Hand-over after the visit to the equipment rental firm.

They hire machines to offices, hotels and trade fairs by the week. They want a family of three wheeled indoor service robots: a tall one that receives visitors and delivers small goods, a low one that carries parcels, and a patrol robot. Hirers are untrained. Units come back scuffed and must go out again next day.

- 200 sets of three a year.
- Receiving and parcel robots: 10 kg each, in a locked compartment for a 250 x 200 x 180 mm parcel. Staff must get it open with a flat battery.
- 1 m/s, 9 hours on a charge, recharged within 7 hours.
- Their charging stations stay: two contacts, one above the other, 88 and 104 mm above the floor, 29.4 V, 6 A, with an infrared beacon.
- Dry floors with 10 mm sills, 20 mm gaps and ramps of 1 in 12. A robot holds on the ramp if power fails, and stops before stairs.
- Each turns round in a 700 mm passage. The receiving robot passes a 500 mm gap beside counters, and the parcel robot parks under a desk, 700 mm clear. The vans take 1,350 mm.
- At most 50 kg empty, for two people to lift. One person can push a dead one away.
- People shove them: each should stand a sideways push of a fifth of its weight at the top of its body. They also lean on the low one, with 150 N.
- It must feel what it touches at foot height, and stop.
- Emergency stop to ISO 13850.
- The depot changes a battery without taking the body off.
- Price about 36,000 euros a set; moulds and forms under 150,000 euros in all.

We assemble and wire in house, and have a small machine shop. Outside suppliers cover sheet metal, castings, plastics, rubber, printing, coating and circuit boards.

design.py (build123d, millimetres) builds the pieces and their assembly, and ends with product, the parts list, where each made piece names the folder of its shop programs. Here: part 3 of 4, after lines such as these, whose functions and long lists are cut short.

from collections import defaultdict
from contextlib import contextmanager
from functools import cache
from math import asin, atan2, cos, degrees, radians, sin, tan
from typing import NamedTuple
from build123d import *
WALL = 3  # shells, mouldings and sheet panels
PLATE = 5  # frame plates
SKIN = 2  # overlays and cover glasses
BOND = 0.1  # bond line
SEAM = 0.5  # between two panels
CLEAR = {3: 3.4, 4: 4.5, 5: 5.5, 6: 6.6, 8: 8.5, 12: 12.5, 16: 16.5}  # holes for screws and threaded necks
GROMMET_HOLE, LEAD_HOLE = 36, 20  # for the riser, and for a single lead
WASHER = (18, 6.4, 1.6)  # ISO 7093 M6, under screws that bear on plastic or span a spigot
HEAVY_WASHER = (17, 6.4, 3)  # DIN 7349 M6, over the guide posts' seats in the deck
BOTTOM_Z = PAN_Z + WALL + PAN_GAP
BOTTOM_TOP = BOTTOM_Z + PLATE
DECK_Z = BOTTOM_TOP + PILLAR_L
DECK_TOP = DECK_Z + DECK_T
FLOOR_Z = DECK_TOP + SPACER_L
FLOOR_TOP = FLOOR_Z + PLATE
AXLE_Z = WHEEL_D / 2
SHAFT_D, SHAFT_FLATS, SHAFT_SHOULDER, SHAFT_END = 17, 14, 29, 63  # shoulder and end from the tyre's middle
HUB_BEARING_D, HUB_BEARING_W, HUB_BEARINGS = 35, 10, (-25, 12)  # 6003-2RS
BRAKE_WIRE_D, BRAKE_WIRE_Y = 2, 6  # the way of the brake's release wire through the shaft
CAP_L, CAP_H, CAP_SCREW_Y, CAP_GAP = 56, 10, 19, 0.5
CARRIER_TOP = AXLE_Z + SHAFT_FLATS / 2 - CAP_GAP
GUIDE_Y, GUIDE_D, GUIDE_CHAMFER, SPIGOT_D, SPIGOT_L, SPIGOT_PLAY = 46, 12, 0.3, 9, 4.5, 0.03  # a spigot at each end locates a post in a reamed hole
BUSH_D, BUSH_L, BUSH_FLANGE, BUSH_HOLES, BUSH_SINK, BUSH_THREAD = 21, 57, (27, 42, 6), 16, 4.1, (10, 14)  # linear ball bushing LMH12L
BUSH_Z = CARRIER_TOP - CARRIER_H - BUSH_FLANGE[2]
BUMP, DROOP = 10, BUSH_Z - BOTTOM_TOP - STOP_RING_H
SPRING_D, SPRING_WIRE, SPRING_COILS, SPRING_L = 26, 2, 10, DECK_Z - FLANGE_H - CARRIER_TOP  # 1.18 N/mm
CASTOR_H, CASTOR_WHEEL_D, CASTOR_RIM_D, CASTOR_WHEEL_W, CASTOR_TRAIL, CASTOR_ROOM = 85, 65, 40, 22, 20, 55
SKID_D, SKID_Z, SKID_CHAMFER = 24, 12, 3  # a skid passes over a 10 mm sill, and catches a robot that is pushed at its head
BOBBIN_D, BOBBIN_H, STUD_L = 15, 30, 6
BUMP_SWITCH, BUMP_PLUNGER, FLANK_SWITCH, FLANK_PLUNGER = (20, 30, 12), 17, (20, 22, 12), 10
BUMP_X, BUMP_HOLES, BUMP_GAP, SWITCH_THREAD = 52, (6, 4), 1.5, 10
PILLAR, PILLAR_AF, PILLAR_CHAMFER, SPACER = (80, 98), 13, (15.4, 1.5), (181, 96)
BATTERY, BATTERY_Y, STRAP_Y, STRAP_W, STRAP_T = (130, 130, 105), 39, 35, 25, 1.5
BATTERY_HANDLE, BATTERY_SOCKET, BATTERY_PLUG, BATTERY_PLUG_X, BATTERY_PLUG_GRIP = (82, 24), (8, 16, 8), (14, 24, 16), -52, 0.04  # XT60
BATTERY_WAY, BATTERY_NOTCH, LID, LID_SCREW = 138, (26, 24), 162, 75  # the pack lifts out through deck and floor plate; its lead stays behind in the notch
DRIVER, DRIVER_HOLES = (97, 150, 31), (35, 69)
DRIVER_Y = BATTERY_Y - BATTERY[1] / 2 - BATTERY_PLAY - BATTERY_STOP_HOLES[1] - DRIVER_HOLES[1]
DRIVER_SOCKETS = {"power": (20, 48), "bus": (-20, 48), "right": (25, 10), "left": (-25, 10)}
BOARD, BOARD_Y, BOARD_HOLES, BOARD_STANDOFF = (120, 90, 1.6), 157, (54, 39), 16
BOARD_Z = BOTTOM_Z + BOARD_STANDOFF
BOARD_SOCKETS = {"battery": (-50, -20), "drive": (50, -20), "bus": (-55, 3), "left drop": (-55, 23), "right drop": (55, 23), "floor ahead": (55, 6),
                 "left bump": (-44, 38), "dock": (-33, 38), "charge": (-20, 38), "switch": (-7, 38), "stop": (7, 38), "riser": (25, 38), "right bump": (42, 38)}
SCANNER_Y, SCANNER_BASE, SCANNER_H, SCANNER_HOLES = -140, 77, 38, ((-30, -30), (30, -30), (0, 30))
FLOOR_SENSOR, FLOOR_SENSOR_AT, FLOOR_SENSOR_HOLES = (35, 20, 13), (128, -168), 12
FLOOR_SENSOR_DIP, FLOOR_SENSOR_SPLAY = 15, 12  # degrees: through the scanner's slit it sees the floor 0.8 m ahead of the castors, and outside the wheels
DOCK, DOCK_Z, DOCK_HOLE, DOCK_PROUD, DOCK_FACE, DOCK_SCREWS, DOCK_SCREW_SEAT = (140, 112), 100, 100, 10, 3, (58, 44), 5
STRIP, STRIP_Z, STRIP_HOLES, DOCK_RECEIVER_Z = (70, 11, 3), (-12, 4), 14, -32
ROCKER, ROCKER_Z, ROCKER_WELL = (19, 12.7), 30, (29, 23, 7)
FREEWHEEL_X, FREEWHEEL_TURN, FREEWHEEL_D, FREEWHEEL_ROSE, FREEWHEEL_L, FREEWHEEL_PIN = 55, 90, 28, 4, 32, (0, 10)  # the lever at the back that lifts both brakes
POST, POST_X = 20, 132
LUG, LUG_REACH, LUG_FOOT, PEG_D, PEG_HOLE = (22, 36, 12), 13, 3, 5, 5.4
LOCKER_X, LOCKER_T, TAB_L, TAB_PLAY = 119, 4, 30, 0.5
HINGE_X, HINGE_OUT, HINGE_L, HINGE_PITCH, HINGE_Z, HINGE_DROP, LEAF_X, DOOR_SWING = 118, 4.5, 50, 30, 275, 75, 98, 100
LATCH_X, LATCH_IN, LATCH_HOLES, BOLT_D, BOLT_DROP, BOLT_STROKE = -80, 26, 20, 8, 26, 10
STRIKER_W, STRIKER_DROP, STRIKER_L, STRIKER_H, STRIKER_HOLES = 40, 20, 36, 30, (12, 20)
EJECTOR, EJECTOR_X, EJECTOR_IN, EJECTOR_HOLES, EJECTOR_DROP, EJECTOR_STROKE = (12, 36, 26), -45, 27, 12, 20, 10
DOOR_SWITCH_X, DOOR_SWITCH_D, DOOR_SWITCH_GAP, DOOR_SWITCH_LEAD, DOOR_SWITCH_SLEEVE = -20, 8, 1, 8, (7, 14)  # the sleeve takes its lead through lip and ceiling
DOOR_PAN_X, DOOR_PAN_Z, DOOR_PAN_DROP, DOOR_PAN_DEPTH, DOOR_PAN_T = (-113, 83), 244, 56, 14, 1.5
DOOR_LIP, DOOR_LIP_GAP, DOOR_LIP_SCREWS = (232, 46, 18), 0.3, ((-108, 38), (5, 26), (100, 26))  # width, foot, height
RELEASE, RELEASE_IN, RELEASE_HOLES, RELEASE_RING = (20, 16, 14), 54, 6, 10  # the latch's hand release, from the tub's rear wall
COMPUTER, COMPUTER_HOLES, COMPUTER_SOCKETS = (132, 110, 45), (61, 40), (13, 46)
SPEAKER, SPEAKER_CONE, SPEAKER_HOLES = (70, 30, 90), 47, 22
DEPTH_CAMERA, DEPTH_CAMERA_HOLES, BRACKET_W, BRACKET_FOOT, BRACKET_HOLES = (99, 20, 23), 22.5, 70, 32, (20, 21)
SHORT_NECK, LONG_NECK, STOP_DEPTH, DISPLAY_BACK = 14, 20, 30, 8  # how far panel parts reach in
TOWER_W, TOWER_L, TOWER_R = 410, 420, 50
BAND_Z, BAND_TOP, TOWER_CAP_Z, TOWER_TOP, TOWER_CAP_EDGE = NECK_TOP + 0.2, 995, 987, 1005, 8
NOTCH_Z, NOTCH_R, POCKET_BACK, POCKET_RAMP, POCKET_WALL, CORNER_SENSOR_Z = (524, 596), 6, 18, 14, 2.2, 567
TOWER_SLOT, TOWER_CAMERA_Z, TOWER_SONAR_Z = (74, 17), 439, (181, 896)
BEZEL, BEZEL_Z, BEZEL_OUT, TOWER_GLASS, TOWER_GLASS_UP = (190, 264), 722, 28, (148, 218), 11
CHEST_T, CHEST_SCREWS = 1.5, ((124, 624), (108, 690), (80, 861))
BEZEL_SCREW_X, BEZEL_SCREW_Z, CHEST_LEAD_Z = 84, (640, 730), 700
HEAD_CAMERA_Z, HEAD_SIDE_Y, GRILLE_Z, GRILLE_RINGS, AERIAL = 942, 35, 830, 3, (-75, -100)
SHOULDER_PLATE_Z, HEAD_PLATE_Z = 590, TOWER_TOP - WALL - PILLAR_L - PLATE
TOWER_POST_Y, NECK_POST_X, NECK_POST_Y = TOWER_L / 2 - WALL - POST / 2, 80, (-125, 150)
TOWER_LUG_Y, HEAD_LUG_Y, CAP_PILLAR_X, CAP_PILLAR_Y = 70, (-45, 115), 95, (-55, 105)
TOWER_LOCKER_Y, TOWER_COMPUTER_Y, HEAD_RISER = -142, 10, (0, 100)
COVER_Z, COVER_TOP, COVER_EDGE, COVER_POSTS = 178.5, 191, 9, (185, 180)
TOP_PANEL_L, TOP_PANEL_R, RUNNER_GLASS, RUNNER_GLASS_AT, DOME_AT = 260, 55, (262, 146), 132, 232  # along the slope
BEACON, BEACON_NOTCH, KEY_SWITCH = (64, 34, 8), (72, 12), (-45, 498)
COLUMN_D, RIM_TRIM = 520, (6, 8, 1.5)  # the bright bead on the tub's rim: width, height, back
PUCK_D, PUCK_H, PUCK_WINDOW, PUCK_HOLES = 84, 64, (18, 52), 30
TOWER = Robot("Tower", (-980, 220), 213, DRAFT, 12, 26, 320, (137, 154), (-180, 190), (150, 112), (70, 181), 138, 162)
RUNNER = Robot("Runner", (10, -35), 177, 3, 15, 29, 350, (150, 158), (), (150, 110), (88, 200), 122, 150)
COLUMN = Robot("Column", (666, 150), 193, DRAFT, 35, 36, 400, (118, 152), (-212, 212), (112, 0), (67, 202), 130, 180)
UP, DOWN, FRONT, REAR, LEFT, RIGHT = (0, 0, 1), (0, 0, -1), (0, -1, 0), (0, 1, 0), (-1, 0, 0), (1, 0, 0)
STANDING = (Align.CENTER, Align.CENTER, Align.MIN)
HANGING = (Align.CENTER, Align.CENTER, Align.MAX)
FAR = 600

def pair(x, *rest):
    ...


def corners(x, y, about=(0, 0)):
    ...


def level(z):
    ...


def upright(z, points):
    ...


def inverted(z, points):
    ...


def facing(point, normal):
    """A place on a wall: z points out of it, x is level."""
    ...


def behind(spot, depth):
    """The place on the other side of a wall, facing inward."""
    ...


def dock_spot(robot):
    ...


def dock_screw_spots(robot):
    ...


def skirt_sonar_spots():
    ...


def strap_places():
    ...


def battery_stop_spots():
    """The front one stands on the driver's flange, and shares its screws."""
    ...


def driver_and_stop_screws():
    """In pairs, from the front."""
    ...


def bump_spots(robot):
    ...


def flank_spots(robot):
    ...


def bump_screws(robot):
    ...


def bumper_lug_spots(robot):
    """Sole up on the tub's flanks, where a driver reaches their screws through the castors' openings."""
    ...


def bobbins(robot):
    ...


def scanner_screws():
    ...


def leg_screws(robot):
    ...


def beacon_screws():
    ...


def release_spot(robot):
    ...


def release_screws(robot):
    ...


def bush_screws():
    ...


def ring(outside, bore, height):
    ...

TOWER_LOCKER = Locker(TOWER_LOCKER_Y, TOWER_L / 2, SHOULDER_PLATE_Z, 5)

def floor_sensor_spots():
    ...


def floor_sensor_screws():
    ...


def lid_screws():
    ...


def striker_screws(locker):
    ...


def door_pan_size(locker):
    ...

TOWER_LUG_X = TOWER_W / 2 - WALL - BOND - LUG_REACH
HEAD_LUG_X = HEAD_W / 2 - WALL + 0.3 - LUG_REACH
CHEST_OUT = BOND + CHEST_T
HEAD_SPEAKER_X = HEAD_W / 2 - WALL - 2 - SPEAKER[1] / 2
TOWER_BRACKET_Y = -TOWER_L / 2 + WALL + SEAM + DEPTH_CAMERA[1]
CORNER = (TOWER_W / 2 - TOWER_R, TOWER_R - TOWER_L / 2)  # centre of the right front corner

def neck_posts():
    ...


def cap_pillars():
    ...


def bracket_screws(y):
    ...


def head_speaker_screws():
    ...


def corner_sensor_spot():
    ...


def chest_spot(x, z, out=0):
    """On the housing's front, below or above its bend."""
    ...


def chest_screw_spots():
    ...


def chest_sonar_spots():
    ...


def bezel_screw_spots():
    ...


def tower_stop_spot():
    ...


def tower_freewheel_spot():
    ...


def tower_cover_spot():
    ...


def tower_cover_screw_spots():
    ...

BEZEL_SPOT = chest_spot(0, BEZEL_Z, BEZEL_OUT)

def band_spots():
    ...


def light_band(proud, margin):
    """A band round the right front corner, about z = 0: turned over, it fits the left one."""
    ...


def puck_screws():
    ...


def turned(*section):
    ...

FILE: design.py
def make_castor_wheel():
    with BuildPart() as part:
        Cylinder(CASTOR_RIM_D / 2, CASTOR_WHEEL_W)
        Hole(4.04)
    return part.part


def make_castor_tyre():
    with BuildPart() as part:
        Cylinder(CASTOR_WHEEL_D / 2, CASTOR_WHEEL_W)
        fillet(part.edges().filter_by(GeomType.CIRCLE), 5)
        Hole(CASTOR_RIM_D / 2)
    return part.part


def make_bobbin():
    """Rubber mount: an M4 stud above, an M4 thread below."""
    radius, tip = BOBBIN_D / 2, BOBBIN_H + STUD_L
    return turned((2, 0), (radius, 0), (radius, BOBBIN_H), (2, BOBBIN_H), (2, tip), (0, tip), (0, STUD_L), (2, STUD_L))


def make_rim_trim():
    width, height, back = RIM_TRIM
    with BuildPart() as part:
        with BuildSketch(Plane.XZ) as section:
            with Locations(Location(((COLUMN_D - WALL) / 2, back + BOND), -COLUMN.tub_draft)):
                Rectangle(width, height, align=(Align.CENTER, Align.MAX))
                fillet(section.vertices().sort_by(Axis.Y)[-2:], 2.5)
                with Locations((0, -back)):
                    Rectangle(WALL + SEAM, height, align=(Align.CENTER, Align.MAX), mode=Mode.SUBTRACT)
        revolve(axis=Axis.Z)
    return part.part


def make_battery():
    """Its lifting loop stands between the two straps."""
    width, height = BATTERY_HANDLE
    with BuildPart() as part:
        Box(*BATTERY, align=STANDING)
        fillet(part.edges(), 5)
        with Locations((BATTERY_PLUG_X, 0, BATTERY[2])):
            Box(*BATTERY_SOCKET, align=HANGING, mode=Mode.SUBTRACT)
        with BuildSketch(Plane.XZ):
            with Locations((0, BATTERY[2] + height / 2)):
                RectangleRounded(width, height, 10)
                Rectangle(width, height / 2, align=(Align.CENTER, Align.MAX))
                RectangleRounded(width - 2 * STRAP_T, height - 2 * STRAP_T, 10 - STRAP_T, mode=Mode.SUBTRACT)
        extrude(amount=STRAP_W / 2, both=True)
    return part.part


def make_battery_plug():
    with BuildPart() as part:
        Box(*BATTERY_PLUG, align=STANDING)
        fillet(part.edges().filter_by(Axis.Z), 2)
        Box(BATTERY_SOCKET[0] + BATTERY_PLUG_GRIP, BATTERY_SOCKET[1] + BATTERY_PLUG_GRIP, BATTERY_SOCKET[2], align=HANGING)
    return part.part


def make_battery_strap():
    """It runs over the battery, through the slots and under the bottom plate."""
    width, height = BATTERY[0] + 0.2, BATTERY[2] + PLATE
    with BuildPart() as part:
        with BuildSketch(Plane.XZ) as loop:
            with Locations((0, -STRAP_T)):
                Rectangle(width + 2 * STRAP_T, height + 2 * STRAP_T, align=(Align.CENTER, Align.MIN))
            fillet(loop.vertices().group_by(Axis.Y)[-1], 5 + STRAP_T)
            with BuildSketch(mode=Mode.SUBTRACT) as inside:
                Rectangle(width, height, align=(Align.CENTER, Align.MIN))
                fillet(inside.vertices().group_by(Axis.Y)[-1], 5)
        extrude(amount=STRAP_W / 2, both=True)
    return part.part


def make_motor_driver():
    width, length, height = DRIVER
    with BuildPart() as part:
        Box(width, length, WALL, align=STANDING)
        Box(width, length - 28, height - 8, align=STANDING)
        with Locations((0, -35, height - 8)), GridLocations(7, 0, 13, 1):
            Box(2, 50, 8, align=STANDING)
        with Locations(*upright(height - 8, DRIVER_SOCKETS.values())):
            Box(26, 12, 8, align=STANDING)
        with Locations(*upright(WALL, corners(*DRIVER_HOLES))):
            Hole(CLEAR[4] / 2)
    return part.part


def make_scanner():
    with BuildPart() as part:
        with BuildSketch():
            RectangleRounded(SCANNER_BASE, SCANNER_BASE, 8)
        extrude(amount=17)
        Cylinder(35, SCANNER_H, align=STANDING)
        fillet(part.faces().sort_by(Axis.Z)[-1].edges(), 4)
        with Locations(*inverted(0, SCANNER_HOLES)):
            Hole(1.5, 8)
    return part.part


def plunger_switch(size, plunger):
    with BuildPart() as part:
        Box(*size, align=HANGING)
        with Locations(facing((0, -size[1] / 2, -size[2] / 2), FRONT)):
            Cylinder(2, plunger, align=STANDING)
        with Locations(*pair(*BUMP_HOLES, 0)):
            Hole(1.5, SWITCH_THREAD)
    return part.part


def make_bump_switch():
    return plunger_switch(BUMP_SWITCH, BUMP_PLUNGER)


def make_flank_switch():
    return plunger_switch(FLANK_SWITCH, FLANK_PLUNGER)


def freewheel_spindle(play=0):
    """With the drum that winds in both wires."""
    return turned((0, -16 - play), (5.5 + play, -16 - play), (5.5 + play, play - 8), (4 + play, play - 8), (4 + play, FREEWHEEL_ROSE + 1), (0, FREEWHEEL_ROSE + 1))


def make_freewheel_body():
    """Its detent and its contact are not drawn."""
    with BuildPart() as part:
        Cylinder(FREEWHEEL_D / 2, FREEWHEEL_ROSE, align=STANDING)
        Cylinder(8, STOP_DEPTH, align=HANGING)
        with Locations((*FREEWHEEL_PIN, FREEWHEEL_ROSE)):
            Cylinder(1.5, 3, align=STANDING)
        add(freewheel_spindle(0.04), mode=Mode.SUBTRACT)
    return part.part


def make_freewheel_lever():
    """It hangs down while the brakes work; a groove over the body's pin ends its turn."""
    with BuildPart() as part:
        with BuildSketch(level(FREEWHEEL_ROSE + 0.1)):
            Circle(FREEWHEEL_D / 2)
            RectangleRounded(10, FREEWHEEL_L, 4, align=(Align.CENTER, Align.MAX))
        extrude(amount=10)
        fillet(part.faces().sort_by(Axis.Z)[-1].edges(), 1.5)
        with BuildSketch(level(FREEWHEEL_ROSE)):
            SlotArc(Edge.make_circle(FREEWHEEL_PIN[1], start_angle=90, end_angle=90 + FREEWHEEL_TURN), 3.1)
        extrude(amount=3.5, mode=Mode.SUBTRACT)
        add(freewheel_spindle())
    return part.part


def make_rocker_switch():
    with BuildPart() as part:
        Box(*ROCKER, 11, align=HANGING)
        Box(21, 15, 2, align=STANDING)
        with BuildSketch(Plane.XZ):
            Polygon((-8.3, 2), (8.3, 2), (8.3, 5), (-8.3, 3), align=None)
        extrude(amount=5, both=True)
        with Locations(*pair(3.5, 0, -11)):
            Box(0.8, 4.8, 6.1, align=HANGING)
    return part.part


def barrel_sensor(lens):
    return turned((0, -SHORT_NECK), (6, -SHORT_NECK), (6, 0), (8, 0), (8, 1.5), (lens, 1.5), (lens, 0.5), (0, 0.5))


def make_sonar():
    return barrel_sensor(6)


def make_drop_sensor():
    return barrel_sensor(4)


def make_dock_receiver():
    return barrel_sensor(5)


def make_floor_sensor():
    """It hangs from z = 0, and looks forward and down."""
    face = facing((0, 2 - FLOOR_SENSOR[1] / 2, -FLOOR_SENSOR[2] / 2), (0, -cos(radians(FLOOR_SENSOR_DIP)), -sin(radians(FLOOR_SENSOR_DIP))))
    with BuildPart() as part:
        Box(*FLOOR_SENSOR, align=HANGING)
        split(bisect_by=Plane(face), keep=Keep.BOTTOM)
        with Locations(*[face * Pos(x, 0) for x, in pair(5)]):
            Hole(4, 1)
        with Locations(*pair(FLOOR_SENSOR_HOLES, 0, 0)):
            Hole(1.5, 7)
    return part.part

def make_corner_sensor():
    with BuildPart() as part:
        with BuildSketch():
            RectangleRounded(52, 44, 4)
        extrude(amount=7)
        fillet(part.faces().sort_by(Axis.Z)[-1].edges(), 1.5)
        Cylinder(6, SHORT_NECK, align=HANGING)
    return part.part


def make_camera():
    return turned((0, -LONG_NECK), (8, -LONG_NECK), (8, 0), (21, 0), (21, 2), (19, 3.5), (11, 3.5), (10, 2), (6, 3.2), (0, 3.6))


def make_dome_camera():
    with BuildPart() as part:
        Sphere(21, arc_size1=0, align=STANDING)
        Cylinder(8, LONG_NECK, align=HANGING)
        with Locations(Location((0, 0, 0), (35, 0, 0)) * Pos(0, 0, 21)):
            Hole(7, 3)
    return part.part


def make_stop_button():
    with BuildPart() as part:
        add(turned((0, -STOP_DEPTH), (8, -STOP_DEPTH), (8, 0), (10.5, 0), (10.5, 3), (7, 3), (7, 8), (14.5, 8), (14.5, 17), (0, 17)))
        fillet(part.faces().sort_by(Axis.Z)[-1].edges(), 5)
    return part.part


def make_key_switch():
    with BuildPart() as part:
        add(turned((0, -LONG_NECK), (8, -LONG_NECK), (8, 0), (14, 0), (14, 3), (12, 5), (0, 5)))
        with BuildSketch(Plane.YZ):
            with Locations((0, 11)):
                RectangleRounded(40, 14, 6)
        extrude(amount=4, both=True)
    return part.part


def make_aerial():
    with BuildPart() as part:
        add(turned((0, -SHORT_NECK), (6, -SHORT_NECK), (6, 0), (17, 0), (16, 42), (0, 42)))
        fillet(part.faces().sort_by(Axis.Z)[-1].edges(), 4)
    return part.part


def make_depth_camera():
    """Its back lies on y = 0."""
    with BuildPart() as part:
        with BuildSketch(Plane.XZ):
            RectangleRounded(DEPTH_CAMERA[0], DEPTH_CAMERA[2], 8)
        extrude(amount=DEPTH_CAMERA[1])
        with Locations(*[facing((x, -DEPTH_CAMERA[1], 0), FRONT) for x in (-27, -9, 9, 27)]):
            Hole(4.5, 1)
        with Locations(*[facing(p, REAR) for p in pair(DEPTH_CAMERA_HOLES, 0, 0)]):
            Hole(1.5, 9)
    return part.part


def make_display(glass):
    """Its cover glass lies on z = 0, with the panel behind."""
    with BuildPart() as part:
        with BuildSketch():
            RectangleRounded(*glass, 3)
        extrude(amount=SKIN)
        Box(glass[0] - 16, glass[1] - 28 if glass is RUNNER_GLASS else glass[1] - 16, DISPLAY_BACK, align=HANGING)
    return part.part


def computer_socket(number):
    """Sockets 0 to 7 lie along the front edge, 8 to 15 along the rear, from left to right."""
    return (number % 8 - 3.5) * COMPUTER_SOCKETS[0], COMPUTER_SOCKETS[1] * (1 if number > 7 else -1)


def make_computer():
    width, length, height = COMPUTER
    with BuildPart() as part:
        Box(width, length, WALL, align=STANDING)
        with BuildSketch():
            RectangleRounded(length, length, 5)
        extrude(amount=height)
        with Locations((0, 0, height)):
            Cylinder(32, 8, align=HANGING, mode=Mode.SUBTRACT)
            Cylinder(11, 8, align=HANGING)
            with PolarLocations(20, 7):
                Box(20, 1.5, 7, rotation=(0, 0, 20), align=HANGING)
        with Locations(*upright(height, map(computer_socket, range(16)))):
            Box(10, 10, 4, align=STANDING)
        with Locations(*upright(WALL, corners(*COMPUTER_HOLES))):
            Hole(CLEAR[4] / 2)
    return part.part


def make_speaker():
    """It stands on z = 0 and sounds toward -y."""
    with BuildPart() as part:
        Box(*SPEAKER, align=STANDING)
        fillet(part.edges().filter_by(Axis.Z), 4)
        with Locations(facing((0, -SPEAKER[1] / 2, SPEAKER_CONE), FRONT)):
            Cone(10, 30, 9, align=HANGING, mode=Mode.SUBTRACT)
        with Locations(*inverted(0, pair(SPEAKER_HOLES, 0))):
            Hole(2, 9)
    return part.part


def make_beacon_receiver():
    """Finds the charger's infrared beam; about the line of its screws."""
    with BuildPart() as part:
        with Locations((0, 7, 0)):
            Box(*BEACON, align=(Align.CENTER, Align.MAX, Align.MIN))
        with Locations(*inverted(0, [(x, 0) for x, _ in beacon_screws()])):
            Hole(1.5, 6.5)
    return part.part


def make_led_strip():
    return light_band(1.5, 6)


def make_puck():
    with BuildPart() as part:
        add(turned((0, 0), (PUCK_D / 2, 0), (PUCK_D / 2, PUCK_WINDOW[0]), (30, PUCK_WINDOW[0]), (30, PUCK_WINDOW[1]), (PUCK_D / 2, PUCK_WINDOW[1]), (PUCK_D / 2, PUCK_H), (0, PUCK_H)))
        fillet(part.faces().sort_by(Axis.Z)[-1].edges(), 4)
        with Locations(*inverted(0, puck_screws())):
            Hole(2, 8)
    return part.part


def make_puck_window():
    return ring(PUCK_D - 1, PUCK_D - 7, PUCK_WINDOW[1] - PUCK_WINDOW[0])


def make_grommet(hole=GROMMET_HOLE, wall=PLATE):
    neck, lip, bore = hole / 2, hole / 2 + 2.5, hole / 2 - 2.5
    return turned((bore, -2), (lip, -2), (lip, 0), (neck, 0), (neck, wall), (lip, wall), (lip, wall + 2), (bore, wall + 2))


def make_hinge_fixed_leaf():
    """About the pin; it lies on the post's inner face, and the robot's back on y = -HINGE_OUT. A tooth on the knuckle ends the door's swing."""
    post_face, post_y = POST_X - POST / 2 - HINGE_X, -HINGE_OUT - WALL - POST / 2
    with BuildPart() as part:
        with BuildSketch():
            Circle(4)
            with Locations((post_face, 0)):
                Rectangle(WALL, POST / 2 - post_y - 2, align=(Align.MAX, Align.MAX))
            with Locations(Rot(0, 0, -DOOR_SWING) * Pos(-7, -HINGE_OUT)):
                Rectangle(5, WALL, align=(Align.MIN, Align.MIN))
        extrude(amount=HINGE_L / 2, both=True)
        Box(18, 18, HINGE_L / 2 + 0.2, mode=Mode.SUBTRACT)
        Cylinder(2, HINGE_L)
        with Locations(*[facing((post_face - WALL, post_y, z), LEFT) for z, in pair(HINGE_PITCH / 2)]):
            Hole(CLEAR[4] / 2)
    return part.part


def make_hinge_door_leaf():
    """It lies on the door's back, and wraps round its edge to the knuckle."""
    with BuildPart() as part:
        with Locations((0.3, -HINGE_OUT - 2 * WALL, 0)):
            Box(HINGE_X - LEAF_X + 8, WALL, HINGE_L, align=(Align.MAX, Align.MIN, Align.CENTER))
            Box(WALL, HINGE_OUT + 2 * WALL, HINGE_L / 2, align=(Align.MAX, Align.MIN, Align.CENTER))
        Cylinder(3.9, HINGE_L / 2)
        Cylinder(2.04, HINGE_L, mode=Mode.SUBTRACT)
        with Locations(*[facing((LEAF_X - HINGE_X, -HINGE_OUT - WALL, z), REAR) for z, in pair(HINGE_PITCH / 2)]):
            Hole(CLEAR[3] / 2)
    return part.part


def ejector_rod(play=0):
    """From the door's back inward: the rod, and its collar with the room that this needs."""
    with BuildPart() as rod:
        with Locations(facing((0, EJECTOR_IN, -EJECTOR_DROP), FRONT)):
            Cylinder(3 + play, EJECTOR_IN, align=STANDING)
            with Locations((0, 0, EJECTOR_IN + 4)):
                Cylinder(4 + play, 4 + EJECTOR_STROKE * bool(play), align=HANGING)
    return rod.part


def make_ejector_body():
    """It hangs from z = 0; its spring is not drawn."""
    with BuildPart() as part:
        Box(*EJECTOR, align=HANGING)
        add(ejector_rod(0.05), mode=Mode.SUBTRACT)
        with Locations(*[(0, y, 0) for y, in pair(EJECTOR_HOLES)]):
            Hole(1.5, SWITCH_THREAD)
    return part.part


def make_door_switch():
    """It hangs from z = 0 beside the ejector; its nose passes under the lip, and senses the door's back."""
    with BuildPart() as part:
        Box(*EJECTOR, align=HANGING)
        with Locations(facing((0, 0, -EJECTOR_DROP), REAR)):
            Cylinder(DOOR_SWITCH_D / 2, EJECTOR_IN - DOOR_SWITCH_GAP, align=STANDING)
        Cylinder(DOOR_SWITCH_SLEEVE[0] / 2, DOOR_SWITCH_SLEEVE[1], align=STANDING)
        with Locations(*[(0, y, 0) for y, in pair(EJECTOR_HOLES)]):
            Hole(1.5, SWITCH_THREAD)
    return part.part


def make_ejector_plunger():
    return ejector_rod()


def make_release_pull():
    """It hangs from z = 0 and anchors the Bowden cable's sheath. Its ring is drawn at rest, in one with it."""
    with BuildPart() as part:
        Box(*RELEASE, align=HANGING)
        with Locations((0, RELEASE[1] / 2 + RELEASE_RING, 4 - RELEASE[2])):
            Torus(RELEASE_RING + 0.5, 1.5)
        with Locations(*pair(RELEASE_HOLES, 0, 0)):
            Hole(1.5, SWITCH_THREAD)
    return part.part


LATCH_H = 42


def make_latch_body():
    with BuildPart() as part:
        Box(2 * LATCH_HOLES + 12, 24, WALL, align=STANDING)
        Box(24, 24, LATCH_H, align=STANDING)
        Cylinder(BOLT_D / 2 + 0.04, 10, align=STANDING, mode=Mode.SUBTRACT)
        with Locations((0, 0, 10)):
            Cylinder(6.05, 15 + BOLT_STROKE, align=STANDING, mode=Mode.SUBTRACT)
        with Locations(*pair(LATCH_HOLES, 0, WALL)):
            Hole(CLEAR[4] / 2)
    return part.part


def make_latch_bolt():
    """Bevelled toward the door, so that the striker lifts it as the door is pushed shut."""
    tip = -PLATE - BOLT_DROP
    with BuildPart() as part:
        add(turned((0, tip), (BOLT_D / 2, tip), (BOLT_D / 2, 10), (6, 10), (6, 25), (0, 25)))
        split(bisect_by=Plane((0, 0.5 - BOLT_D / 2, tip), z_dir=(0, -1, 1)))
    return part.part


# ---------------------------------------------------------------- Putting them together

PLACES, BODIES = defaultdict(list), defaultdict(list, chassis=[])
ORDER, JOINS, JOINTS, STOPS, DRIVES, SPRINGS, FOLLOWERS, WHEELS, CABLES = [], [], [], [], [], [], [], [], []
HERE = Location()


class Build:
    """One robot's copies, joints and cables, in the order of assembly."""

    def __init__(self, robot):
        self.robot, self.site, self.steps = robot, Location(robot.at), ORDER

    def point(self, *xyz):
        return [round(v, 3) for v in (self.site * Pos(*xyz)).position]

    def copies(self, piece, spots, body=None):
        names = []
        for spot in spots if isinstance(spots, list) else [spots]:
            PLACES[piece].append(self.site * spot)
            names.append(f"{piece}-{len(PLACES[piece])}")
        BODIES[body or "chassis"] += names if body else []
        return names

    def step(self, names, way=UP, travel=FAR, **more):
        self.steps.append({"put": names, **(more or {"from": [round(v, 5) for v in way], "travel": travel})})

    def put(self, piece, spots=HERE, way=None, travel=FAR, body=None, to=None, by="glue", **more):
        """Places copies. Without a way, each comes in along its own z."""
        spots = spots if isinstance(spots, list) else [spots]
        names, ways = self.copies(piece, spots, body), defaultdict(list)
        for name, spot in zip(names, spots):
            ways[way or tuple(round(v, 5) + 0 for v in spot.z_axis.direction)].append(name)
            JOINS.extend([[name, to, by]] if to else [])
        for along, some in ways.items():
            self.step(some, along, travel, **more)
        return names[0] if len(names) == 1 else names

    def screw(self, size, spots, body=None):
        return self.put(f"Screw {size}", spots, travel=int(size.split("x")[1]) + 4, body=body)

    def screw_on_washer(self, spots):
        self.put("Washer", spots, travel=20)
        self.screw("M6x16", [spot * Pos(0, 0, WASHER[2]) for spot in spots])

    def security_screws(self, spots, out=0):
        self.put("Security screw", [spot * Pos(0, 0, out) for spot in spots], travel=30)

    def inserts(self, spots, shell):
        self.put("Insert", [behind(spot, WALL + 0.02) for spot in spots], travel=10, to=shell, by="press")

    def through_wall(self, piece, spots, size, wall=WALL):
        """A part with a threaded neck, from outside, and its nut from inside."""
        self.put(piece, spots, travel=40)
        neck = STOP_DEPTH if piece == "Stop button" else LONG_NECK if size == 16 else SHORT_NECK
        self.put(f"Panel nut M{size}", [behind(spot, wall) for spot in spots], travel=neck - wall + 1)

    @contextmanager
    def group(self, name, way=UP, travel=FAR, **more):
        """What is put inside is built aside first, and then comes in as one."""
        name, self.steps = f"{self.robot.name} {name}", []
        yield
        ORDER.append({"group": name, "steps": self.steps})
        self.steps = ORDER
        self.step(["@" + name], way, travel, **more)

    def joint(self, name, kind, on, at, axis, **more):
        name = f"{self.robot.name.lower()} {name}"
        JOINTS.append({"name": name, "type": kind, "on": on, "moves": name, "at": self.point(*at), "axis": axis, **more})
        return name

    def cable(self, d, *route, body="chassis", finish="black rubber", bend=3.1):
        """A cable along a route, with its corners rounded to so many diameters. Its start and first bend ride on the body."""
        route = [p.position if isinstance(p, Location) else Vector(p) for p in route]
        ways = [(b - a).normalized() for a, b in zip(route, route[1:])]
        through = [(route[0], ways[0])]
        for corner, before, after in zip(route[1:], ways, ways[1:]):
            cut = bend * d * tan(radians(before.get_angle(after)) / 2)
            through += [(corner - before * cut, before), (corner + after * cut, after)]
        through.append((route[-1], ways[-1]))
        CABLES.append({"d": d, "finish": finish, "through": [[body if k < 3 else "chassis", self.point(*p), [round(v, 4) for v in way]] for k, (p, way) in enumerate(through)]})

    def riser(self, lane, *heights):
        """Points on one of the lanes through the grommets."""
        x, y = RISER_LANES[lane]
        return [(self.robot.riser[0] + x, self.robot.riser[1] + y, z) for z in heights]

    def over_deck(self, lane, x, height):
        """From beside the scanner, past the battery's way and up the riser."""
        return (x, -55, OVER_DECK), (x, self.robot.riser[1] - 15, OVER_DECK), *self.riser(lane, OVER_DECK, height)

    def under_deck(self, lane, z):
        """From the foot of the riser to behind the pillars."""
        return *self.riser(lane, z), (LANE_X + 5, LANE_Y[1], z)


RISER_LANES = {"power": (0, 8), "stop": (-9, 3), "scanner": (9, 0), "a": (-6, -7), "b": (0, -9), "release": (6, -8), "floor": (0, -2), "left brake": (8, 9), "right brake": (-8, 10)}
UNDER_DECK, OVER_DECK, LANE_X, LANE_Y, BOWDEN_Y, BOWDEN_Z = DECK_Z - 7, DECK_TOP + 13, 95, (-62, 120), 112, 92  # where cables run


def beside_battery(side, z):
    return [(side * LANE_X, y, z) for y in LANE_Y]


def past_pillars(side, z):
    return [(side * LANE_X, y, z) for y, in pair(LANE_Y[1])]


def lead(spot, depth, run):
    """From the back of a panel part straight inward."""
    return spot * Pos(0, 0, -depth), spot * Pos(0, 0, -depth - run)


def board_socket(name, z, aside=0):
    x, y = BOARD_SOCKETS[name]
    return (x + aside, BOARD_Y + y, z), (x + aside, BOARD_Y + y, BOARD_Z + BOARD[2])


def driver_socket(name, z):
    x, y = DRIVER_SOCKETS[name]
    return (x, DRIVER_Y + y, z), (x, DRIVER_Y + y, BOTTOM_TOP + DRIVER[2])


def drive_wheel(b, side, hand, stop_ring):
    """A hub motor in its carrier, lowered on to its guide posts."""
    x, wheel_x = side * b.robot.carrier_x, side * b.robot.track / 2
    guides = [(x, y) for y, in pair(GUIDE_Y)]
    slide = b.joint(f"{hand} suspension", "slide", "chassis", (x, GUIDE_Y, AXLE_Z), UP, range=[-DROOP, BUMP], holds_by="load")  # the floor holds it against its springs
    wheel = b.joint(f"{hand} wheel", "hinge", slide, (wheel_x, 0, AXLE_Z), RIGHT)
    hub = Location((wheel_x, 0, AXLE_Z), (0, side * 90, 0))
    with b.group(f"{hand} drive"):
        b.put("Carrier", Pos(x, 0, CARRIER_TOP), body=slide)
        bushes = b.put("Bush", upright(BUSH_Z, guides), DOWN, body=slide)
        b.put("Bush screw", inverted(BUSH_Z + BUSH_SINK, [(x, y) for _, y in bush_screws()]), body=slide)
        bearings = [hub * Pos(0, 0, z) for z in HUB_BEARINGS]
        fixed = [name for part in ("stator", "winding", "encoder", "brake") for name in b.copies(f"Hub {part}", hub, slide)] + b.copies("Hub bearing inner", bearings, slide)
        turning = [name for part in ("rotor", "magnets", "cover", "tyre", "brake disc") for name in b.copies(f"Hub {part}", hub, wheel)] + b.copies("Hub bearing outer", bearings, wheel)
        b.step(fixed + turning)
        b.put("Carrier cap", Pos(x, 0, AXLE_Z + SHAFT_FLATS / 2), body=slide)
        b.put("Clamp screw", upright(AXLE_Z + SHAFT_FLATS / 2 + CAP_H, [(x, y) for y, in pair(CAP_SCREW_Y)]), body=slide)
    springs = b.put("Column spring" if b.robot is COLUMN else "Spring", upright(CARRIER_TOP, guides))
    sleeves = b.put("Spring sleeve", upright(DECK_Z, guides))
    SPRINGS.extend({"copy": name, "from": [slide, b.point(*at, CARRIER_TOP)], "to": ["chassis", b.point(*at, CARRIER_TOP + SPRING_L)]} for name, at in zip(springs, guides))
    STOPS.extend([{"joint": slide, "at": -DROOP, "between": [bushes[0], stop_ring]}, {"joint": slide, "at": BUMP, "between": [bushes[0], sleeves[0]]}])
    DRIVES.append({"joint": wheel, "by": [fixed[0], turning[0]], "rated": 6, "peak": 18, "speed": 960, "brake": True})
    WHEELS.append([wheel, turning[3]])
    lane = side * (BATTERY_WAY / 2 + 5)
    b.cable(6.5, (wheel_x - side * SHAFT_END, 0, AXLE_Z), (lane, 0, AXLE_Z), (lane, -65, 120), *driver_socket(hand, 120), body=slide)


def castor(b, number, x, y):
    swivel = b.joint(f"castor {number} swivel", "hinge", "chassis", (x, y, CASTOR_H - 12), UP)
    wheel = b.joint(f"castor {number} wheel", "hinge", swivel, (x, y + CASTOR_TRAIL, CASTOR_WHEEL_D / 2), RIGHT)
    axle = Location((x, y + CASTOR_TRAIL, CASTOR_WHEEL_D / 2), (0, 90, 0))
    tyre = b.copies("Castor tyre", axle, wheel)
    b.step(b.copies("Castor stem", Pos(x, y)) + b.copies("Castor fork", Pos(x, y), swivel) + b.copies("Castor wheel", axle, wheel) + tyre, DOWN)
    WHEELS.append([wheel, *tyre])


def build_chassis(b, tub_piece):
    robot = b.robot
    plate = b.put(f"{robot.name} bottom plate", Pos(0, 0, BOTTOM_Z))
    b.put("Board standoff", upright(BOTTOM_Z, corners(*BOARD_HOLES, (0, BOARD_Y))), DOWN, to=plate, by="press")
    guides = b.put("Guide post", upright(BOTTOM_TOP, robot.guides))
    b.screw_on_washer(inverted(BOTTOM_Z, robot.guides))
    stop_rings = [b.put("Stop ring", Pos(*at, BOTTOM_TOP), to=guide, by="press") for at, guide in zip(robot.guides, guides)]
    b.put("Pillar", upright(BOTTOM_TOP, corners(*PILLAR)))
    b.screw("M6x16", inverted(BOTTOM_Z, corners(*PILLAR)))
    b.put("Skid", upright(SKID_Z, robot.skids), DOWN)
    b.put("Skid screw", upright(BOTTOM_TOP, robot.skids))
    drops = inverted(BOTTOM_Z, corners(*robot.drop))
    b.through_wall("Drop sensor", drops, 12, PLATE)
    b.put("Motor driver", Pos(0, DRIVER_Y, BOTTOM_TOP))
    b.put("Battery stop", battery_stop_spots())
    screws = driver_and_stop_screws()
    b.screw("M4x8", upright(BOTTOM_TOP + WALL, screws[:2] + screws[4:]))
    b.screw("M4x12", upright(BOTTOM_TOP + 2 * WALL, screws[2:4]))
    b.put("Power board", Pos(0, BOARD_Y, BOARD_Z))
    b.screw("M3x8", upright(BOARD_Z + BOARD[2], corners(*BOARD_HOLES, (0, BOARD_Y))))
    pack = Pos(0, BATTERY_Y, BOTTOM_TOP)
    battery = b.put("Battery", pack)
    for strap in b.put("Battery strap", [Pos(0, y, BOTTOM_Z) for y in strap_places()], to=battery, by="tie", in_place="tied"):  # drawn tight by a buckle
        JOINS.append([strap, plate, "tie"])
    for side, hand, stop_ring in zip((-1, 1), ("left", "right"), stop_rings):
        drive_wheel(b, side, hand, stop_ring)

    with b.group("deck"):
        b.put(f"{robot.name} deck", Pos(0, 0, DECK_Z))
        b.put("Cover standoff", upright(DECK_TOP, robot.cover_posts))
        b.put("Bobbin", upright(DECK_Z - BOBBIN_H, bobbins(robot)), DOWN)
        if robot is RUNNER:
            b.put("Beacon receiver", Pos(0, beacon_screws()[0][1], DECK_TOP))
            b.screw("M3x14", inverted(DECK_Z, beacon_screws()))
        if robot is not COLUMN:
            b.put("Release pull", release_spot(robot), DOWN)
            b.screw("M3x16", upright(DECK_TOP, release_screws(robot)))
        b.put("Deck grommet", Pos(*robot.riser, DECK_Z))
        b.put("Bump switch", bump_spots(robot), DOWN)
        b.put("Flank switch", flank_spots(robot), DOWN)
        b.screw("M3x16", upright(DECK_TOP, bump_screws(robot)))
        b.put("Scanner seat", Pos(0, SCANNER_Y, DECK_TOP))
        b.put("Scanner", Pos(0, SCANNER_Y, DECK_TOP + PLATE))
        b.screw("M3x20", inverted(DECK_Z, scanner_screws()))
        b.put("Spacer", upright(DECK_TOP, corners(*SPACER)))
        b.screw("M6x20", inverted(DECK_Z, corners(*SPACER)))
        b.put("Castor leg", upright(CASTOR_H, corners(*robot.castor)), DOWN)
        b.screw("M5x16", upright(DECK_TOP, leg_screws(robot)))
        for number, at in enumerate(corners(*robot.castor), 1):
            castor(b, number, *at)
    b.screw("M6x20", upright(DECK_TOP, corners(*PILLAR)))
    b.put("Heavy washer", upright(DECK_TOP, robot.guides), travel=20)
    b.screw("M6x20", upright(DECK_TOP + HEAVY_WASHER[2], robot.guides))
    b.put(*(("Runner base cover", HERE) if robot is RUNNER else (f"{robot.name} wheel hood", [HERE, Rot(0, 0, 180)])))
    b.screw("M4x10", upright(COVER_TOP, robot.cover_posts))

    with b.group("bumper", DOWN):
        shell = b.put(tub_piece)
        b.inserts(dock_screw_spots(robot), shell)
        b.put("Bumper lug", bumper_lug_spots(robot), UP, to=shell)
        if robot is TOWER:
            b.through_wall("Sonar", skirt_sonar_spots(), 12)
        if robot is COLUMN:
            b.put("Rim trim", Pos(0, 0, robot.tub_top), to=shell)
    b.screw("M4x8", [spot * Pos(0, 0, LUG_FOOT) for spot in bumper_lug_spots(robot)])

    plug, face = pack * Pos(BATTERY_PLUG_X, 0, BATTERY[2]), dock_spot(robot) * Pos(0, 0, DOCK_PROUD)
    b.put("Battery plug", plug, to=battery, by="press")
    tail = (plug * Pos(0, BATTERY_PLUG[1] / 2, BATTERY_PLUG[2] / 2)).position
    b.cable(8, tail, *board_socket("battery", tail.Z), finish="red rubber")
    b.cable(8, *reversed(driver_socket("power", UNDER_DECK)), *beside_battery(1, UNDER_DECK), *board_socket("drive", 120), finish="red rubber")
    b.cable(5, *reversed(driver_socket("bus", UNDER_DECK)), *beside_battery(-1, UNDER_DECK), *board_socket("bus", UNDER_DECK), finish="yellow rubber")
    b.cable(3.5, *lead(rocker_spot(robot), 17, 16), *board_socket("switch", 90))
    b.cable(3, *lead(face * Pos(0, DOCK_RECEIVER_Z), SHORT_NECK, 12), *board_socket("dock", 76), finish="white rubber")
    for z, side, colour in zip(STRIP_Z, (1, -1), ("black", "red")):
        b.cable(3, *lead(face * Pos(side * STRIP_HOLES, z), DOCK_FACE + 1.7, 12), *board_socket("charge", 85, -2 * side), finish=f"{colour} rubber")
    switch_z = DECK_Z - BUMP_SWITCH[2]
    for k, (side, hand) in enumerate(((-1, "left"), (1, "right"))):
        (front, rear), flanks = bump_spots(robot)[k::2], flank_spots(robot)[2 * k:2 * k + 2]
        b.cable(3, *lead(front * Pos(4 * side, 6), BUMP_SWITCH[2], 10), *past_pillars(side, switch_z - 10), *reversed(lead(rear * Pos(-4 * side, 6), BUMP_SWITCH[2], 10)), finish="white rubber")
        for way, end, flank in zip((-1, 1), (front, rear), flanks):
            b.cable(3, *lead(flank * Pos(0, 6), FLANK_SWITCH[2], 14), (side * 110, way * LANE_Y[1], switch_z - 14), *reversed(lead(end * Pos(0, 6), BUMP_SWITCH[2], 14)), finish="white rubber")
        b.cable(3, *lead(rear * Pos(4 * side, 6), BUMP_SWITCH[2], 30), *board_socket(f"{hand} bump", 85), finish="white rubber")
        b.cable(3, *lead(drops[k], SHORT_NECK, 76), *past_pillars(side, 128), *board_socket(f"{hand} drop", 128), finish="white rubber")
        b.cable(3, *lead(drops[k + 2], SHORT_NECK, 18), (side * (robot.drop[0] + 10), robot.drop[1], 100), *board_socket(f"{hand} drop", 100), finish="white rubber")


def rocker_spot(robot):
    return dock_spot(robot) * Pos(0, ROCKER_Z, DOCK_PROUD - ROCKER_WELL[2])


def fit_dock_panel(b):
    """It goes on last, when the power board's leads are plugged in."""
    dock = dock_spot(b.robot)
    face = dock * Pos(0, 0, DOCK_PROUD)
    with b.group("charging panel", REAR):
        panel = b.put(f"{b.robot.name} dock panel", dock)
        b.put("Contact strip", [face * Pos(0, z) for z in STRIP_Z])
        b.screw("M3x6", [behind(face * Pos(x, z), DOCK_FACE) for z in STRIP_Z for x, in pair(STRIP_HOLES)])
        b.put("Rocker switch", rocker_spot(b.robot), to=panel, by="snap")
        b.through_wall("Dock receiver", [face * Pos(0, DOCK_RECEIVER_Z)], 12, DOCK_FACE)
    b.security_screws(dock_screw_spots(b.robot), DOCK_SCREW_SEAT)


def floor_plate(b):
    """The plate with its grommet, and the two sensors that watch the floor ahead."""
    left, right = floor_sensor_spots()
    b.put(f"{b.robot.name} floor plate", Pos(0, 0, FLOOR_Z))
    b.put("Grommet", Pos(*b.robot.riser, FLOOR_Z))
    b.put("Floor sensor", [left, right], DOWN)
    b.screw("M3x10", upright(FLOOR_TOP, floor_sensor_screws()))

    def tail(spot, x, length):
        return [spot * Pos(x, FLOOR_SENSOR[1] / 2 + run, -FLOOR_SENSOR[2] / 2) for run in (0, length)]
    b.cable(3, *tail(left, 0, 70), *reversed(tail(right, -6, 70)), finish="white rubber")
    b.cable(3, *tail(right, 6, 30), *b.riser("floor", FLOOR_Z - FLOOR_SENSOR[2] / 2), *b.under_deck("floor", 120), *board_socket("floor ahead", 120), finish="white rubber")


def fit_computer(b, y, z, height):
    """Gives the way into each of its sockets, and lays the supply and the scanner's line up to it."""
    b.put("Computer", Pos(0, y, z))
    b.screw("M4x8", upright(z + WALL, corners(*COMPUTER_HOLES, (0, y))))

    def socket(number, above=height):
        sx, sy = computer_socket(number)
        return (sx, y + sy, above), (sx, y + sy, z + COMPUTER[2] + 4)
    b.cable(8, *reversed(board_socket("riser", 100)), *reversed(b.under_deck("power", 100)), *b.riser("power", height), *socket(13))
    b.cable(5, *[(0, SCANNER_Y + SCANNER_BASE / 2 + run, OVER_DECK) for run in (0, 25)], *b.over_deck("scanner", 80, height), *socket(15), finish="blue rubber")
    return socket


def stop_cable(b, *route):
    b.cable(4, *route, *b.under_deck("stop", 112), *board_socket("stop", 112), finish="yellow rubber")


def fit_freewheel(b, spot, wall=WALL):
    """A quarter turn lifts both brakes, with or without power."""
    turn = b.joint("freewheel", "hinge", "chassis", tuple(spot.position), [round(-v, 6) for v in spot.z_axis.direction], range=[0, FREEWHEEL_TURN])
    parts = b.copies("Freewheel body", spot) + b.copies("Freewheel lever", spot, turn)
    JOINTS[-1]["holds_by"] = parts
    b.step(parts, spot.z_axis.direction, 40)
    b.put("Panel nut M16", behind(spot, wall), travel=STOP_DEPTH - wall + 1)
    STOPS.extend({"joint": turn, "at": at, "between": parts} for at in (0, FREEWHEEL_TURN))


def freewheel_cables(b, spot, way_up, socket):
    """A Bowden cable from each motor's shaft up the riser, and the lead of the lever's contact. way_up gives the way from a lane to the lever."""
    for side, hand in ((-1, "left"), (1, "right")):
        lane, beside = f"{hand} brake", side * (BATTERY_WAY / 2 + 5)
        loop = [(beside, BRAKE_WIRE_Y, AXLE_Z), (beside, 50, AXLE_Z)]
        if side < 0:
            loop += [(-LANE_X, 78, AXLE_Z), (-LANE_X, BOWDEN_Y, AXLE_Z), (min(b.robot.riser[0] + RISER_LANES[lane][0], 120), BOWDEN_Y, AXLE_Z), *b.riser(lane, AXLE_Z)]
        else:
            loop = b.riser(lane, AXLE_Z) if b.robot is COLUMN else loop + b.riser(lane, BOWDEN_Z)
        shaft = (side * (b.robot.track / 2 - SHAFT_END), BRAKE_WIRE_Y, AXLE_Z)
        end = reversed(lead(spot * Pos(3 * side, -2), STOP_DEPTH, 28 + 4 * side))
        b.cable(4, shaft, *loop, *way_up(lane), *end, body=f"{b.robot.name.lower()} {hand} suspension", finish="grey rubber", bend=5)
    b.cable(2.5, *lead(spot * Pos(0, 4), STOP_DEPTH, 45), *socket)


def fit_locker(b, locker):
    name = b.robot.name
    b.put("Battery lid", Pos(0, BATTERY_Y, FLOOR_TOP))
    b.screw("M4x8", upright(FLOOR_TOP + WALL, lid_screws()))
    sides = b.put(f"{name} locker side", [Plane((x - LOCKER_T / 2, locker.side_y, FLOOR_TOP), x_dir=REAR, z_dir=RIGHT).location for x, in pair(LOCKER_X)], UP)
    front = b.put(f"{name} locker front", facing((0, locker.front + LOCKER_T / 2, FLOOR_TOP), FRONT), UP)
    JOINS.extend([front, side, "glue"] for side in sides)


def fit_latch(b, locker, bolt):
    """With the power off, a Bowden cable draws the bolt; its ring lies behind the dock panel."""
    x, y = locker.latch
    top, cap = locker.ceiling + PLATE, locker.ceiling + PLATE + LATCH_H
    parts = b.copies("Latch body", Pos(x, y, top)) + b.copies("Latch bolt", Pos(x, y, top), bolt)
    b.step(parts)
    b.screw("M4x8", upright(top + WALL, [(x + aside, y) for aside, in pair(LATCH_HOLES)]))
    STOPS.extend({"joint": bolt, "at": at, "between": parts} for at in (0, BOLT_STROKE))
    DRIVES.append({"joint": bolt, "by": parts, "rated": 5, "peak": 10, "speed": 100})
    pull = [release_spot(b.robot) * Pos(0, -RELEASE[1] / 2 - run, 4 - RELEASE[2]) for run in (30, 0)]
    b.cable(4, (x, y, cap), (x, y, cap + 20), *b.riser("release", cap + 20), *b.under_deck("release", pull[0].position.Z), *pull, finish="grey rubber")
    return x + 8, y, cap


def fit_door(b, locker, post):
    """It goes on before the locker's walls, with all its screws inside."""
    pin, back = (HINGE_X, locker.rear + HINGE_OUT), locker.rear - WALL
    bolt = b.joint("latch", "slide", "chassis", (*locker.latch, locker.ceiling + PLATE), UP, range=[0, BOLT_STROKE])
    swing = b.joint("door", "hinge", "chassis", (*pin, HINGE_Z), DOWN, range=[0, DOOR_SWING], after={bolt: BOLT_STROKE})
    with b.group("door", REAR):
        leaf = b.put(f"{b.robot.name} door", facing((0, locker.rear, 0), FRONT), body=swing)
        middle = (sum(DOOR_PAN_X) / 2, back - DOOR_PAN_DEPTH, DOOR_PAN_Z + door_pan_size(locker)[1] / 2)
        b.put(f"{b.robot.name} door pan", facing(middle, REAR), FRONT, body=swing, to=leaf, by="weld")
        b.put("Striker", Location((LATCH_X, back, locker.ceiling - STRIKER_DROP), (180, 0, 0)), FRONT, body=swing)
        for z in locker.hinges:
            hinge = b.copies("Hinge fixed leaf", Pos(*pin, z)) + b.copies("Hinge door leaf", Pos(*pin, z), swing)
            b.step(hinge, RIGHT)
        b.screw("M3x6", [facing((x, back - WALL, z), FRONT) for x, z in striker_screws(locker) + [(LEAF_X, z) for z in locker.hinge_screws]], swing)
    b.screw("M4x16", [facing((POST_X - POST / 2 - WALL, back - POST / 2, z), LEFT) for z in locker.hinge_screws])
    STOPS.extend([{"joint": swing, "at": 0, "between": [leaf, post]}, {"joint": swing, "at": DOOR_SWING, "between": [leaf, hinge[0]]}])
    return bolt, leaf


def fit_lintel(b, locker, leaf):
    """The lip, the door switch, and the ejector, whose spring throws the door ajar when the bolt is drawn."""
    b.put("Door lip", locker.lip)
    b.screw("M4x8", [locker.lip * spot for spot in upright(WALL, DOOR_LIP_SCREWS)])
    b.put("Door switch", locker.door_switch, DOWN)
    plunger = b.joint("ejector", "slide", "chassis", tuple((locker.ejector * Pos(0, 0, -EJECTOR_DROP)).position), REAR, range=[0, EJECTOR_STROKE])
    parts = b.copies("Ejector body", locker.ejector) + b.copies("Ejector plunger", locker.ejector, plunger)
    b.step(parts, DOWN)
    b.screw("M3x16", upright(locker.ceiling + PLATE, locker.ejector_screws))
    STOPS.extend({"joint": plunger, "at": at, "between": parts} for at in (0, EJECTOR_STROKE))
    FOLLOWERS.append({"joint": plunger, "between": [parts[1], leaf], "toward": 1})


def fit_depth_camera(b, y, z):
    with b.group("depth camera"):
        b.put(f"{b.robot.name} camera bracket", Pos(0, y, FLOOR_TOP))
        b.put("Depth camera", Pos(0, y, z), FRONT)
        b.screw("M3x10", [facing(p, REAR) for p in pair(DEPTH_CAMERA_HOLES, y + WALL, z)])
    b.screw("M4x8", upright(FLOOR_TOP + WALL, bracket_screws(y)))
    return [(DEPTH_CAMERA[0] / 2 + run, y - DEPTH_CAMERA[1] / 2, z) for run in (0, 25)]


def hooked(way):
    """A shell with pegs comes in a little high, and drops."""
    return [[0, 0, PLATE + 1], [FAR * v for v in way]]

def build_tower():
    b, locker = Build(TOWER), TOWER_LOCKER
    shoulder, head = SHOULDER_PLATE_Z + PLATE, HEAD_PLATE_Z + PLATE
    build_chassis(b, "Tower skirt")
    with b.group("floor"):
        floor_plate(b)
        posts = b.put("Tower post", upright(FLOOR_TOP, corners(POST_X, TOWER_POST_Y)))
        b.screw("M6x16", inverted(FLOOR_Z, corners(POST_X, TOWER_POST_Y)))
    b.screw("M6x16", upright(FLOOR_TOP, corners(*SPACER)))
    bolt, leaf = fit_door(b, locker, posts[2])
    camera = fit_depth_camera(b, TOWER_BRACKET_Y, TOWER_CAMERA_Z)
    fit_locker(b, locker)
    with b.group("shoulder"):
        b.put("Shoulder plate", Pos(0, 0, SHOULDER_PLATE_Z))
        b.put("Grommet", Pos(*TOWER.riser, SHOULDER_PLATE_Z))
        fit_lintel(b, locker, leaf)
        b.put("Neck post", upright(shoulder, neck_posts()))
        b.screw("M6x16", inverted(SHOULDER_PLATE_Z, neck_posts()))
    b.screw("M6x16", upright(shoulder, corners(POST_X, TOWER_POST_Y)))
    socket = fit_computer(b, TOWER_COMPUTER_Y, shoulder, 678)
    latch_lead = fit_latch(b, locker, bolt)

    for side, hand, way in ((-1, "left", LEFT), (1, "right", RIGHT)):
        turn, corner = (0, 0, 90 - side * 90), Location((side * CORNER[0], CORNER[1], 0), (0, 0, 45 * side - 45))
        lugs = [(side * TOWER_LUG_X, y) for y, in pair(TOWER_LUG_Y)]
        with b.group(f"{hand} side", path=hooked(way)):
            shell = b.put(f"Tower {hand} side")
            b.put("Peg lug", [Location((*at, FLOOR_TOP), turn) for at in lugs], (-side, 0, 0), to=shell)
            b.put("Screw lug", [Location((*at, shoulder), turn) for at in lugs], (-side, 0, 0), to=shell)
            b.put("Corner pocket", corner, (-side, 0, 0), to=shell)
            b.through_wall("Corner sensor", [corner * corner_sensor_spot()], 12, POCKET_WALL)
        b.screw("M4x8", upright(shoulder + LUG_FOOT, lugs))
        start, bend = lead(corner * corner_sensor_spot(), SHORT_NECK, 12)
        b.cable(3, start, bend, (bend.position.X, bend.position.Y, 678), *socket(7 if side > 0 else 0))
    b.put("Tower front panel", facing((0, WALL - TOWER_L / 2, 0), FRONT))
    b.screw("M4x12", locker.screw_spots(-TOWER_L / 2, FRONT))
    b.put("Tower rear panel", facing((0, TOWER_L / 2, 0), FRONT), REAR)
    b.security_screws(locker.screw_spots(TOWER_L / 2, REAR))

    speakers = [Location((x, HEAD_SIDE_Y, HEAD_PLATE_Z), (180, 0, 90 if x > 0 else -90)) for x, in pair(HEAD_SPEAKER_X)]
    with b.group("head frame"):
        b.put("Head plate", Pos(0, 0, HEAD_PLATE_Z))
        b.put("Grommet", Pos(*HEAD_RISER, HEAD_PLATE_Z))
        b.put("Pillar", upright(head, cap_pillars()))
        b.screw("M6x16", inverted(HEAD_PLATE_Z, cap_pillars()))
        b.put("Speaker", speakers)
        b.screw("M4x12", upright(head, head_speaker_screws()))
    b.screw("M6x16", upright(head, neck_posts()))
    lugs = [p for y in HEAD_LUG_Y for p in pair(HEAD_LUG_X, y)]
    sonars = [spot * Pos(0, 0, CHEST_OUT) for spot in chest_sonar_spots()]
    display = BEZEL_SPOT * Pos(0, TOWER_GLASS_UP, -SKIN)
    with b.group("housing"):
        housing = b.put("Tower housing")
        b.put("Screw lug", [Location((x, y, head), (0, 0, 180 * (x < 0))) for x, y in lugs], DOWN, to=housing)
        b.inserts(tower_cover_screw_spots(), housing)
        b.through_wall("Stop button", [tower_stop_spot()], 16)
        fit_freewheel(b, tower_freewheel_spot())
        b.put("Chest panel", way=FRONT)
        b.screw("M4x10", [spot * Pos(0, 0, CHEST_OUT) for spot in chest_screw_spots()])
        b.put("Nut M4", [behind(spot, WALL) for spot in chest_screw_spots()], travel=10)
        b.through_wall("Sonar", sonars, 12, WALL + CHEST_OUT)
        b.put("Lead grommet", chest_spot(0, CHEST_LEAD_Z, -WALL), travel=30)
        bezel = b.put("Tower bezel", BEZEL_SPOT)
        b.put("Tapping screw", [behind(spot, WALL) for spot in bezel_screw_spots()], travel=20)
        b.put("Tower display", display, to=bezel)
    b.screw("M4x8", upright(head + LUG_FOOT, lugs))
    aerial = Pos(*AERIAL, TOWER_TOP)
    with b.group("head"):
        band = b.put("Head band")
        b.through_wall("Camera", band_spots(), 16)
        b.put("Tower cap", to=band)
        b.through_wall("Aerial", [aerial], 12)
    b.screw_on_washer(upright(TOWER_TOP, cap_pillars()))
    b.put("Tower service cover", tower_cover_spot())
    b.security_screws(tower_cover_screw_spots(), CHEST_T)
    fit_dock_panel(b)

    def from_head(x, y, z):
        return [(HEAD_RISER[0] + x, HEAD_RISER[1] + y, height) for height in (z, 780)]
    for spot, lane in zip(skirt_sonar_spots(), "ab"):
        start, bend = lead(spot, SHORT_NECK, 9)
        b.cable(2.5, start, bend, (88, bend.position.Y, OVER_DECK), *b.over_deck(lane, 88, 665), *socket(6, 665))
    b.cable(4, *camera, (95, -168, 470), (160, -143, 490), (160, -143, 670), *socket(5, 670))
    b.cable(5, *lead(chest_spot(0, CHEST_LEAD_Z), -17, 60), *socket(3, 690))
    for spot, x in zip(sonars, (-3, 3)):
        b.cable(2.5, *lead(spot, SHORT_NECK, 20), *from_head(x, -4, TOWER_SONAR_Z[1]), *socket(4, 700))
    for spot, lane, number in zip(band_spots(), ((0, -10), (10, 0), (0, 10), (-10, 0)), (10, 12, 11, 9)):
        b.cable(4, *lead(spot, LONG_NECK, 20), *from_head(*lane, HEAD_CAMERA_Z), *socket(number, 700))
    b.cable(3, *lead(aerial, SHORT_NECK, 25), *from_head(-7, -8, 966), *socket(2, 700))
    for spot, number in zip(speakers, (1, 14)):
        b.cable(3, *[spot * Pos(0, SPEAKER[1] / 2 + run, 70) for run in (0, 30)], *socket(number, 700))
    b.cable(3, latch_lead, (*latch_lead[:2], 678), (-45, 172, 678), *socket(8))
    stop_cable(b, *lead(tower_stop_spot(), STOP_DEPTH, 52), (40, 122, 700), *b.riser("stop", 660))
    b.cable(3, *[locker.door_switch * Pos(0, 0, z) for z in (DOOR_SWITCH_SLEEVE[1], 85)], *socket(8, 672))
    freewheel_cables(b, tower_freewheel_spot(), lambda lane: [*b.riser(lane, 690), (FREEWHEEL_X + RISER_LANES[lane][0], 120, 765)], socket(14, 690))
